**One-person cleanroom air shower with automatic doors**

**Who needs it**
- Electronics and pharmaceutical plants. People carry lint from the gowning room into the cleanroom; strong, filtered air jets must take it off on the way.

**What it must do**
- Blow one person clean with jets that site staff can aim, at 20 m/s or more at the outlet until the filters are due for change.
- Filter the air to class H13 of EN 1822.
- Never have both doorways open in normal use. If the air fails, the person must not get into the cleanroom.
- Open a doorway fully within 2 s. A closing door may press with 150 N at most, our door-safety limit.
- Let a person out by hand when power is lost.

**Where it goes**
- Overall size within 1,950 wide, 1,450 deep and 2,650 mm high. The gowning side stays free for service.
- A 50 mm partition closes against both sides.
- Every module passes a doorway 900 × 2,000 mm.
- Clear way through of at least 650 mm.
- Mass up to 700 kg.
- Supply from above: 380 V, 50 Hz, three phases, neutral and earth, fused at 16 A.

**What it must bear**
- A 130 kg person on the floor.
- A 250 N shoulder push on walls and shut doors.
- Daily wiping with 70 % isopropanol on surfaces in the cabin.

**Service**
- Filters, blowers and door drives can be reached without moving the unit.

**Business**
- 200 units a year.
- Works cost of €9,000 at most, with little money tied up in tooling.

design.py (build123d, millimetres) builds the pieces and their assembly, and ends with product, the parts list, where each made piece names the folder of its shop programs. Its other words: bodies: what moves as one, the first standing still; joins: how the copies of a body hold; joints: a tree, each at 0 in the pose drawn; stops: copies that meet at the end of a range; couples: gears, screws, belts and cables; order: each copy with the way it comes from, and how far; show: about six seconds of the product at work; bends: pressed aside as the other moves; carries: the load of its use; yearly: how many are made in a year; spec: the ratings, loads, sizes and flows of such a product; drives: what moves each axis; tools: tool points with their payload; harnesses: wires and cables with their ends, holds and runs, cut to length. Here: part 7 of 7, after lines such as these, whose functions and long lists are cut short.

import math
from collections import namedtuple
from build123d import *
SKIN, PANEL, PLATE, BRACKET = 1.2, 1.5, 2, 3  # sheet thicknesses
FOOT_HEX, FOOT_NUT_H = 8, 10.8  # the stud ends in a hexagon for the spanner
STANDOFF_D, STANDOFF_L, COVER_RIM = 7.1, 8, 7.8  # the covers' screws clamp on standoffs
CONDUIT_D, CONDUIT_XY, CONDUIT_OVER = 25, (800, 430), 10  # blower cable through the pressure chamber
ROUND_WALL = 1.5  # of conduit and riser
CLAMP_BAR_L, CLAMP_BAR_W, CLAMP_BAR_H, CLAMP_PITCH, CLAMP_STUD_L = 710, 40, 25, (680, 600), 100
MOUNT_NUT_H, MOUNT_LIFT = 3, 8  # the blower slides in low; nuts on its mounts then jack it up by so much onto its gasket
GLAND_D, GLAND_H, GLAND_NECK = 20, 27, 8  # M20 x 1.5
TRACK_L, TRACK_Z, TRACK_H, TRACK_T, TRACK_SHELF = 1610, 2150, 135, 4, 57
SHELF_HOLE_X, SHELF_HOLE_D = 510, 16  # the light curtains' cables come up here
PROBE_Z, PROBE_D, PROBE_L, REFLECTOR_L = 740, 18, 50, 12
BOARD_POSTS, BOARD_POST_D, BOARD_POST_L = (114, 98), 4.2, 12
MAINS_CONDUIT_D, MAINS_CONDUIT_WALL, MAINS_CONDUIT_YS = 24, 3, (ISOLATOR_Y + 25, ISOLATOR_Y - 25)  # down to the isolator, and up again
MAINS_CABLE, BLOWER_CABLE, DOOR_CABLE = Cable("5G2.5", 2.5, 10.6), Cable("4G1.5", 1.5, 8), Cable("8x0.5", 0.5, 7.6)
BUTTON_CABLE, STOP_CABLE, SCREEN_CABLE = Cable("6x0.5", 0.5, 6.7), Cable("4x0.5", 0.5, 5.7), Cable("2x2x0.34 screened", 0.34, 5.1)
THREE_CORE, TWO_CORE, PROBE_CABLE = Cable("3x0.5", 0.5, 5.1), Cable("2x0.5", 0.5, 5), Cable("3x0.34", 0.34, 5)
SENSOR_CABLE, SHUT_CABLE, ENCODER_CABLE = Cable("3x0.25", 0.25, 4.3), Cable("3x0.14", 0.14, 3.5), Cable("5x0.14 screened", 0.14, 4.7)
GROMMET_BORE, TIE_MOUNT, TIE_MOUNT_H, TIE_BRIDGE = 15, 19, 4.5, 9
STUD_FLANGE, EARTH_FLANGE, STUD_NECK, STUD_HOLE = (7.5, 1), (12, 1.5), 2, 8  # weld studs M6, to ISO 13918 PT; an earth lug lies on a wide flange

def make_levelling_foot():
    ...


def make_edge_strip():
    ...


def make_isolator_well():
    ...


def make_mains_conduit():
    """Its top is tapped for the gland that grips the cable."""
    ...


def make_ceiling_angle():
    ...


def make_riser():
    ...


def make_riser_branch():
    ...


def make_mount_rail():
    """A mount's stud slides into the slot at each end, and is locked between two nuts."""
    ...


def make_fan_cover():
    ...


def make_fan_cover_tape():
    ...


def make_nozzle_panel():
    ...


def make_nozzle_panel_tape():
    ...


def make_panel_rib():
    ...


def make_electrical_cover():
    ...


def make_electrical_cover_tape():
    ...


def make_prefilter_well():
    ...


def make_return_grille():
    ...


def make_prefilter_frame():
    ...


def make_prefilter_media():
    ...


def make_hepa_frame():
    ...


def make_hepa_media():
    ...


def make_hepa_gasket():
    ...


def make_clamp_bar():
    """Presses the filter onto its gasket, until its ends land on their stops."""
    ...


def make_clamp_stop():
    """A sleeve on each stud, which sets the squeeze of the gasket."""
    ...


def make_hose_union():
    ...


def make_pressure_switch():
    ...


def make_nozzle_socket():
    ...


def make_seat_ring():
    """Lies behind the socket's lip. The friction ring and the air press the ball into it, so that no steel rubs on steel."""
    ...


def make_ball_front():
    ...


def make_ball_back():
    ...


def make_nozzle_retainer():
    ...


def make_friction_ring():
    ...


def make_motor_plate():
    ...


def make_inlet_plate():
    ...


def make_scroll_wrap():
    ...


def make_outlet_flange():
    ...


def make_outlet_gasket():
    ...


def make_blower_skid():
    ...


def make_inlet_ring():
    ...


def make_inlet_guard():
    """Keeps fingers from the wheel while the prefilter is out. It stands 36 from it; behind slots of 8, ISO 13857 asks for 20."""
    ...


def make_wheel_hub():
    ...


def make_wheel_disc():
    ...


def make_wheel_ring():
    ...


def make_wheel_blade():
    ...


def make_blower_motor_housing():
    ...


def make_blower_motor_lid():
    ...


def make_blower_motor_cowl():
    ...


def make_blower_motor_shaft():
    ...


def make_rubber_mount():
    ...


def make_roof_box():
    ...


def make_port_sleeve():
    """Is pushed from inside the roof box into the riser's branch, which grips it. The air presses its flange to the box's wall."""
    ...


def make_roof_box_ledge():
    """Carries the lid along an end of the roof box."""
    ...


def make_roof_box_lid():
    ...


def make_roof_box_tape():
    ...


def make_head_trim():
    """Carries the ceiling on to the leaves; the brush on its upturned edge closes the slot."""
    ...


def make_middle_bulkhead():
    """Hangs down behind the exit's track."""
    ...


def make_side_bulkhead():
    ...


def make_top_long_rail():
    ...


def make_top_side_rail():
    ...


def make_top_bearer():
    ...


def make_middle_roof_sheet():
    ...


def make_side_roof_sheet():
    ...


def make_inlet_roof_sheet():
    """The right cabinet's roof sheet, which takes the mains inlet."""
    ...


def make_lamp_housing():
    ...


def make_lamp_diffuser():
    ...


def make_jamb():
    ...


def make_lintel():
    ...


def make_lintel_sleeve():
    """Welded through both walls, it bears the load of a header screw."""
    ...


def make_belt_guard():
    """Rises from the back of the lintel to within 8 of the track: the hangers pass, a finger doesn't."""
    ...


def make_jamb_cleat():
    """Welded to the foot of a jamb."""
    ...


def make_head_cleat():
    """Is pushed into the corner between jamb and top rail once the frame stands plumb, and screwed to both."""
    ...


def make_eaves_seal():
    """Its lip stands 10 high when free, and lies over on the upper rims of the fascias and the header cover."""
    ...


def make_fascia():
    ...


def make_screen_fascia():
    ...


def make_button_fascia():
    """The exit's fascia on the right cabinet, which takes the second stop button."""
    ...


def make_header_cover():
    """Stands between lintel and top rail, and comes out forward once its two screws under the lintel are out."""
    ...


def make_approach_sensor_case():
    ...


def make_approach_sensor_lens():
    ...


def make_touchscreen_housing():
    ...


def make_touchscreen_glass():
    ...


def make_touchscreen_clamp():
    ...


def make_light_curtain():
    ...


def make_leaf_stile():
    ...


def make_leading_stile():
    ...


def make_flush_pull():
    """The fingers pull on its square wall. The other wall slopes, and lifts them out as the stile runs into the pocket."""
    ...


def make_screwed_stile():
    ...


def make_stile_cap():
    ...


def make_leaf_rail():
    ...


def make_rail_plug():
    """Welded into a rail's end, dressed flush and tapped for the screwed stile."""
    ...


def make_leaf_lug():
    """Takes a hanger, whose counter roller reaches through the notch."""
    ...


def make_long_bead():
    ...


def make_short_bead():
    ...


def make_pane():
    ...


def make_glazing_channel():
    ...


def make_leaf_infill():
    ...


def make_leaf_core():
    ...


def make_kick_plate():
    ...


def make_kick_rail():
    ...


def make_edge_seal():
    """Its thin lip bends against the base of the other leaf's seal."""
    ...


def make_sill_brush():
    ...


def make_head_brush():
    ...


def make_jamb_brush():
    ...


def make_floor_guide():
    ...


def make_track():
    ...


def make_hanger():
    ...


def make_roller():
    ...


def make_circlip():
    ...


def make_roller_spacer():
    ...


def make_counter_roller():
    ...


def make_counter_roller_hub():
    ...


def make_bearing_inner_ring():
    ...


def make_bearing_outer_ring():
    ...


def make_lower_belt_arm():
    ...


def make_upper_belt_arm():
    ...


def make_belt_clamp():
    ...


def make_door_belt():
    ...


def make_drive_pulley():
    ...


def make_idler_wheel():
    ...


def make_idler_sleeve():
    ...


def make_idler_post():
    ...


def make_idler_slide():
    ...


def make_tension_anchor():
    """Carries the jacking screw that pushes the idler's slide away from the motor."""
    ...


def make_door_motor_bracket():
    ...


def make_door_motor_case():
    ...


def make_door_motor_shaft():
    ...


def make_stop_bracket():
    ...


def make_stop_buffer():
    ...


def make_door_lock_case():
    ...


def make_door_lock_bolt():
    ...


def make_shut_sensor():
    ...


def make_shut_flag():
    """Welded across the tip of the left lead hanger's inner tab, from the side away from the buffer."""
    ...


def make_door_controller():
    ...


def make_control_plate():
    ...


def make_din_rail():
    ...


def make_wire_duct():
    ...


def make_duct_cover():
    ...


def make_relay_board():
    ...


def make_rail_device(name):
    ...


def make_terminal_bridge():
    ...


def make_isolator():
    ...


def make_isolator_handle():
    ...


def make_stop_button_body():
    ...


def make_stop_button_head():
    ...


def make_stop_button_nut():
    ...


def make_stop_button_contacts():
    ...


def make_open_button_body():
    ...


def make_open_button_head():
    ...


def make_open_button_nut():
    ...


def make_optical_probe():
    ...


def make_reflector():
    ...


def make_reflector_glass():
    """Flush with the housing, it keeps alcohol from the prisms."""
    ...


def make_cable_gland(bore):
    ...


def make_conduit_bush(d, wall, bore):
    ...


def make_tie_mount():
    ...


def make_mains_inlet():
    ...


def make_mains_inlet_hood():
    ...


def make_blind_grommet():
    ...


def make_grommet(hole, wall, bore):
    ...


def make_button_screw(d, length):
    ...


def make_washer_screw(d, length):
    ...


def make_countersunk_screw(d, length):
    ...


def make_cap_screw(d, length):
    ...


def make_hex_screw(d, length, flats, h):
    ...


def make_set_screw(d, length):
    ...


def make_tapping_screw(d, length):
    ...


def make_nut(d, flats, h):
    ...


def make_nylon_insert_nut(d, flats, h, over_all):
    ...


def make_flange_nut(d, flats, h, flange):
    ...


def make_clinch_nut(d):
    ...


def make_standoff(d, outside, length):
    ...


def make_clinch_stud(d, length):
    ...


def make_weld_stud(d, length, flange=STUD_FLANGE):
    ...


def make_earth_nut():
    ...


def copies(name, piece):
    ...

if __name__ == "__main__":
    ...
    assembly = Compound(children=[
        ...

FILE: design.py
        *copies("Mains conduit", make_mains_conduit()),  # Mains conduit
        *copies("Riser", make_riser()),  # Riser
        *copies("Riser branch", make_riser_branch()),  # Riser branch
        *copies("Mount rail", make_mount_rail()),  # Mount rail
        *copies("Ceiling angle", make_ceiling_angle()),  # Ceiling angle
        *copies("Fan cover", make_fan_cover()),  # Fan cover
        *copies("Nozzle panel", make_nozzle_panel()),  # Nozzle panel
        *copies("Panel rib", make_panel_rib()),  # Panel rib
        *copies("Electrical cover", make_electrical_cover()),  # Electrical cover
        *copies("Isolator well", make_isolator_well()),  # Isolator well
        *copies("Prefilter well", make_prefilter_well()),  # Prefilter well
        *copies("Return grille", make_return_grille()),  # Return grille
        *copies("Clamp bar", make_clamp_bar()),  # Clamp bar
        *copies("Clamp stop", make_clamp_stop()),  # Clamp stop
        *copies("Nozzle socket", make_nozzle_socket()),  # Nozzle socket
        *copies("Seat ring", make_seat_ring()),  # Seat ring
        *copies("Ball front", make_ball_front()),  # Ball front
        *copies("Ball back", make_ball_back()),  # Ball back
        *copies("Nozzle retainer", make_nozzle_retainer()),  # Nozzle retainer
        *copies("Roof box", make_roof_box()),  # Roof box
        *copies("Roof box ledge", make_roof_box_ledge()),  # Roof box ledge
        *copies("Roof box lid", make_roof_box_lid()),  # Roof box lid
        *copies("Head trim", make_head_trim()),  # Head trim
        *copies("Top long rail", make_top_long_rail()),  # Top long rail
        *copies("Top side rail", make_top_side_rail()),  # Top side rail
        *copies("Top bearer", make_top_bearer()),  # Top bearer
        *copies("Middle bulkhead", make_middle_bulkhead()),  # Middle bulkhead
        *copies("Side bulkhead", make_side_bulkhead()),  # Side bulkhead
        *copies("Middle roof sheet", make_middle_roof_sheet()),  # Middle roof sheet
        *copies("Side roof sheet", make_side_roof_sheet()),  # Side roof sheet
        *copies("Inlet roof sheet", make_inlet_roof_sheet()),  # Inlet roof sheet
        *copies("Jamb", make_jamb()),  # Jamb
        *copies("Lintel", make_lintel()),  # Lintel
        *copies("Lintel sleeve", make_lintel_sleeve()),  # Lintel sleeve
        *copies("Belt guard", make_belt_guard()),  # Belt guard
        *copies("Jamb cleat", make_jamb_cleat()),  # Jamb cleat
        *copies("Head cleat", make_head_cleat()),  # Head cleat
        *copies("Fascia", make_fascia()),  # Fascia
        *copies("Screen fascia", make_screen_fascia()),  # Screen fascia
        *copies("Button fascia", make_button_fascia()),  # Button fascia
        *copies("Header cover", make_header_cover()),  # Header cover
        *copies("Leaf stile", make_leaf_stile()),  # Leaf stile
        *copies("Leading stile", make_leading_stile()),  # Leading stile
        *copies("Screwed stile", make_screwed_stile()),  # Screwed stile
        *copies("Stile cap", make_stile_cap()),  # Stile cap
        *copies("Leaf rail", make_leaf_rail()),  # Leaf rail
        *copies("Rail plug", make_rail_plug()),  # Rail plug
        *copies("Leaf lug", make_leaf_lug()),  # Leaf lug
        *copies("Long bead", make_long_bead()),  # Long bead
        *copies("Short bead", make_short_bead()),  # Short bead
        *copies("Leaf infill", make_leaf_infill()),  # Leaf infill
        *copies("Kick plate", make_kick_plate()),  # Kick plate
        *copies("Kick rail", make_kick_rail()),  # Kick rail
        *copies("Motor plate", make_motor_plate()),  # Motor plate
        *copies("Inlet plate", make_inlet_plate()),  # Inlet plate
        *copies("Scroll wrap", make_scroll_wrap()),  # Scroll wrap
        *copies("Outlet flange", make_outlet_flange()),  # Outlet flange
        *copies("Blower skid", make_blower_skid()),  # Blower skid
        *copies("Inlet ring", make_inlet_ring()),  # Inlet ring
        *copies("Inlet guard", make_inlet_guard()),  # Inlet guard
        *copies("Wheel disc", make_wheel_disc()),  # Wheel disc
        *copies("Wheel ring", make_wheel_ring()),  # Wheel ring
        *copies("Wheel blade", make_wheel_blade()),  # Wheel blade
        *copies("Hanger", make_hanger()),  # Hanger
        *copies("Shut flag", make_shut_flag()),  # Shut flag
        *copies("Lower belt arm", make_lower_belt_arm()),  # Lower belt arm
        *copies("Upper belt arm", make_upper_belt_arm()),  # Upper belt arm
        *copies("Idler slide", make_idler_slide()),  # Idler slide
        *copies("Tension anchor", make_tension_anchor()),  # Tension anchor
        *copies("Door motor bracket", make_door_motor_bracket()),  # Door motor bracket
        *copies("Stop bracket", make_stop_bracket()),  # Stop bracket
        *copies("Control plate", make_control_plate()),  # Control plate
        *copies("Relay board", make_relay_board()),  # Relay board
        *copies("Wheel hub", make_wheel_hub()),  # Wheel hub
        *copies("Idler post", make_idler_post()),  # Idler post
        *copies("Roller spacer", make_roller_spacer()),  # Roller spacer
        *copies("Track", make_track()),  # Track
        *copies("Belt clamp", make_belt_clamp()),  # Belt clamp
        *copies("Roller", make_roller()),  # Roller
        *copies("Floor guide", make_floor_guide()),  # Floor guide
        *copies("Pane", make_pane()),  # Pane
        *copies("Glazing channel", make_glazing_channel()),  # Glazing channel
        *copies("Leaf core", make_leaf_core()),  # Leaf core
        *copies("Flush pull", make_flush_pull()),  # Flush pull
        *copies("Port sleeve", make_port_sleeve()),  # Port sleeve
        *copies("Edge seal", make_edge_seal()),  # Edge seal
        *copies("Edge strip", make_edge_strip()),  # Edge strip
        *copies("Eaves seal", make_eaves_seal()),  # Eaves seal
        *copies("Sill brush", make_sill_brush()),  # Sill brush
        *copies("Head brush", make_head_brush()),  # Head brush
        *copies("Jamb brush", make_jamb_brush()),  # Jamb brush
        *copies("Fan cover tape", make_fan_cover_tape()),  # Fan cover tape
        *copies("Nozzle panel tape", make_nozzle_panel_tape()),  # Nozzle panel tape
        *copies("Electrical cover tape", make_electrical_cover_tape()),  # Electrical cover tape
        *copies("Roof box tape", make_roof_box_tape()),  # Roof box tape
        *copies("Outlet gasket", make_outlet_gasket()),  # Outlet gasket
        *copies("Levelling foot", make_levelling_foot()),  # Levelling foot
        *copies("HEPA frame", make_hepa_frame()),  # HEPA frame
        *copies("HEPA media", make_hepa_media()),  # HEPA media
        *copies("HEPA gasket", make_hepa_gasket()),  # HEPA gasket
        *copies("Prefilter frame", make_prefilter_frame()),  # Prefilter frame
        *copies("Prefilter media", make_prefilter_media()),  # Prefilter media
        *copies("Friction ring", make_friction_ring()),  # Friction ring
        *copies("Blower motor housing", make_blower_motor_housing()),  # Blower motor housing
        *copies("Blower motor lid", make_blower_motor_lid()),  # Blower motor lid
        *copies("Blower motor cowl", make_blower_motor_cowl()),  # Blower motor cowl
        *copies("Blower motor shaft", make_blower_motor_shaft()),  # Blower motor shaft
        *copies("Rubber mount", make_rubber_mount()),  # Rubber mount
        *copies("Lamp housing", make_lamp_housing()),  # Lamp housing
        *copies("Lamp diffuser", make_lamp_diffuser()),  # Lamp diffuser
        *copies("Approach sensor case", make_approach_sensor_case()),  # Approach sensor case
        *copies("Approach sensor lens", make_approach_sensor_lens()),  # Approach sensor lens
        *copies("Touchscreen housing", make_touchscreen_housing()),  # Touchscreen housing
        *copies("Touchscreen glass", make_touchscreen_glass()),  # Touchscreen glass
        *copies("Touchscreen clamp", make_touchscreen_clamp()),  # Touchscreen clamp
        *copies("Light curtain", make_light_curtain()),  # Light curtain
        *copies("Optical probe", make_optical_probe()),  # Optical probe
        *copies("Reflector", make_reflector()),  # Reflector
        *copies("Reflector glass", make_reflector_glass()),  # Reflector glass
        *copies("Lock nut M18", make_nut(PROBE_D, 24, 4)),  # Lock nut M18
        *copies("Bearing inner ring", make_bearing_inner_ring()),  # Bearing inner ring
        *copies("Bearing outer ring", make_bearing_outer_ring()),  # Bearing outer ring
        *copies("Circlip", make_circlip()),  # Circlip
        *copies("Counter roller", make_counter_roller()),  # Counter roller
        *copies("Counter roller hub", make_counter_roller_hub()),  # Counter roller hub
        *copies("Door belt", make_door_belt()),  # Door belt
        *copies("Drive pulley", make_drive_pulley()),  # Drive pulley
        *copies("Idler wheel", make_idler_wheel()),  # Idler wheel
        *copies("Idler sleeve", make_idler_sleeve()),  # Idler sleeve
        *copies("Door motor case", make_door_motor_case()),  # Door motor case
        *copies("Door motor shaft", make_door_motor_shaft()),  # Door motor shaft
        *copies("Stop buffer", make_stop_buffer()),  # Stop buffer
        *copies("Door lock case", make_door_lock_case()),  # Door lock case
        *copies("Door lock bolt", make_door_lock_bolt()),  # Door lock bolt
        *copies("Shut sensor", make_shut_sensor()),  # Shut sensor
        *copies("Door controller", make_door_controller()),  # Door controller
        *copies("DIN rail", make_din_rail()),  # DIN rail
        *copies("Wire duct", make_wire_duct()),  # Wire duct
        *copies("Duct cover", make_duct_cover()),  # Duct cover
        *copies("Terminal bridge", make_terminal_bridge()),  # Terminal bridge
        *copies("Mains inlet", make_mains_inlet()),  # Mains inlet
        *copies("Mains inlet hood", make_mains_inlet_hood()),  # Mains inlet hood
        *copies("Pressure switch", make_pressure_switch()),  # Pressure switch
        *copies("Hose union", make_hose_union()),  # Hose union
        *copies("Conduit bush", make_conduit_bush(CONDUIT_D, ROUND_WALL, BLOWER_CABLE.d)),  # Conduit bush
        *copies("Mains bush", make_conduit_bush(MAINS_CONDUIT_D, MAINS_CONDUIT_WALL, MAINS_CABLE.d)),  # Mains bush
        *copies("Tie mount", make_tie_mount()),  # Tie mount
        *copies("End stop", make_rail_device("End stop")),  # End stop
        *copies("Isolator", make_isolator()),  # Isolator
        *copies("Isolator handle", make_isolator_handle()),  # Isolator handle
        *copies("Motor breaker", make_rail_device("Motor breaker")),  # Motor breaker
        *copies("Contactor", make_rail_device("Contactor")),  # Contactor
        *copies("Control breaker", make_rail_device("Control breaker")),  # Control breaker
        *copies("Power supply", make_rail_device("Power supply")),  # Power supply
        *copies("Safety relay", make_rail_device("Safety relay")),  # Safety relay
        *copies("PLC", make_rail_device("PLC")),  # PLC
        *copies("Terminal", make_rail_device("Terminal")),  # Terminal
        *copies("Earth terminal", make_rail_device("Earth terminal")),  # Earth terminal
        *copies("Fuse terminal", make_rail_device("Fuse terminal")),  # Fuse terminal
        *copies("Two-level terminal", make_rail_device("Two-level terminal")),  # Two-level terminal
        *copies("Stop button body", make_stop_button_body()),  # Stop button body
        *copies("Stop button head", make_stop_button_head()),  # Stop button head
        *copies("Stop button nut", make_stop_button_nut()),  # Stop button nut
        *copies("Stop button contacts", make_stop_button_contacts()),  # Stop button contacts
        *copies("Open button body", make_open_button_body()),  # Open button body
        *copies("Open button head", make_open_button_head()),  # Open button head
        *copies("Open button nut", make_open_button_nut()),  # Open button nut
        *copies("Cable gland", make_cable_gland(BUTTON_CABLE.d)),  # Cable gland
        *copies("Small gland", make_cable_gland(PROBE_CABLE.d)),  # Small gland
        *copies("Mains gland", make_cable_gland(MAINS_CABLE.d)),  # Mains gland
        *copies("Lock nut M20", make_nut(GLAND_D, 26, 5)),  # Lock nut M20
        *copies("Grommet", make_grommet(GLAND_D, SKIN, GROMMET_BORE)),  # Grommet
        *copies("Shelf grommet", make_grommet(SHELF_HOLE_D, TRACK_T, SENSOR_CABLE.d)),  # Shelf grommet
        *copies("Blind grommet", make_blind_grommet()),  # Blind grommet
        *copies("Screw M3x8", make_button_screw(3, 8)),  # Screw M3x8
        *copies("Screw M4x8", make_button_screw(4, 8)),  # Screw M4x8
        *copies("Screw M4x16", make_button_screw(4, 16)),  # Screw M4x16
        *copies("Screw M4x20", make_button_screw(4, 20)),  # Screw M4x20
        *copies("Screw M5x10", make_button_screw(5, 10)),  # Screw M5x10
        *copies("Screw M5x12", make_button_screw(5, 12)),  # Screw M5x12
        *copies("Screw M5x16", make_button_screw(5, 16)),  # Screw M5x16
        *copies("Screw M5x40", make_button_screw(5, 40)),  # Screw M5x40
        *copies("Screw M6x8", make_button_screw(6, 8)),  # Screw M6x8
        *copies("Screw M6x10", make_button_screw(6, 10)),  # Screw M6x10
        *copies("Screw M6x12", make_button_screw(6, 12)),  # Screw M6x12
        *copies("Screw M6x16", make_button_screw(6, 16)),  # Screw M6x16
        *copies("Washer screw M5x10", make_washer_screw(5, 10)),  # Washer screw M5x10
        *copies("Washer screw M5x30", make_washer_screw(5, 30)),  # Washer screw M5x30
        *copies("Washer screw M6x12", make_washer_screw(6, 12)),  # Washer screw M6x12
        *copies("Countersunk screw M5x8", make_countersunk_screw(5, 8)),  # Countersunk screw M5x8
        *copies("Hex screw M6x30", make_hex_screw(6, 30, 10, 4)),  # Hex screw M6x30
        *copies("Cap screw M8x20", make_cap_screw(8, 20)),  # Cap screw M8x20
        *copies("Cap screw M8x30", make_cap_screw(8, 30)),  # Cap screw M8x30
        *copies("Set screw M5x6", make_set_screw(5, 6)),  # Set screw M5x6
        *copies("Set screw M6x8", make_set_screw(6, 8)),  # Set screw M6x8
        *copies("Tapping screw 3.5x9.5", make_tapping_screw(3.5, 9.5)),  # Tapping screw 3.5x9.5
        *copies("Tapping screw 3.5x16", make_tapping_screw(3.5, 16)),  # Tapping screw 3.5x16
        *copies("Tapping screw 4.8x13", make_tapping_screw(4.8, 13)),  # Tapping screw 4.8x13
        *copies("Tapping screw 4.8x16", make_tapping_screw(4.8, 16)),  # Tapping screw 4.8x16
        *copies("Nut M4", make_nut(4, 7, 3.2)),  # Nut M4
        *copies("Nut M6", make_nut(6, 10, 5.2)),  # Nut M6
        *copies("Nut M12", make_nut(12, 18, FOOT_NUT_H)),  # Nut M12
        *copies("Nylon-insert nut M4", make_nylon_insert_nut(4, 7, 3.2, 5)),  # Nylon-insert nut M4
        *copies("Thin nut M6", make_nut(6, 10, MOUNT_NUT_H)),  # Thin nut M6
        *copies("Thin nut M8", make_nut(8, 13, 4)),  # Thin nut M8
        *copies("Thin nut M12", make_nut(12, 18, 6)),  # Thin nut M12
        *copies("Flange nut M6", make_flange_nut(6, 10, 6, 14.2)),  # Flange nut M6
        *copies("Earth nut M6", make_earth_nut()),  # Earth nut M6
        *copies("Clinch nut M5", make_clinch_nut(5)),  # Clinch nut M5
        *copies("Clinch nut M6", make_clinch_nut(6)),  # Clinch nut M6
        *copies("Clinch stud M4x10", make_clinch_stud(4, 10)),  # Clinch stud M4x10
        *copies("Weld stud M6x12", make_weld_stud(6, 12)),  # Weld stud M6x12
        *copies("Weld stud M6x100", make_weld_stud(6, CLAMP_STUD_L)),  # Weld stud M6x100
        *copies("Earth stud", make_weld_stud(6, 12, EARTH_FLANGE)),  # Earth stud
        *copies("Standoff M3x12", make_standoff(3, BOARD_POST_D, BOARD_POST_L)),  # Standoff M3x12
        *copies("Standoff M5x8", make_standoff(5, STANDOFF_D, STANDOFF_L)),  # Standoff M5x8
    ])
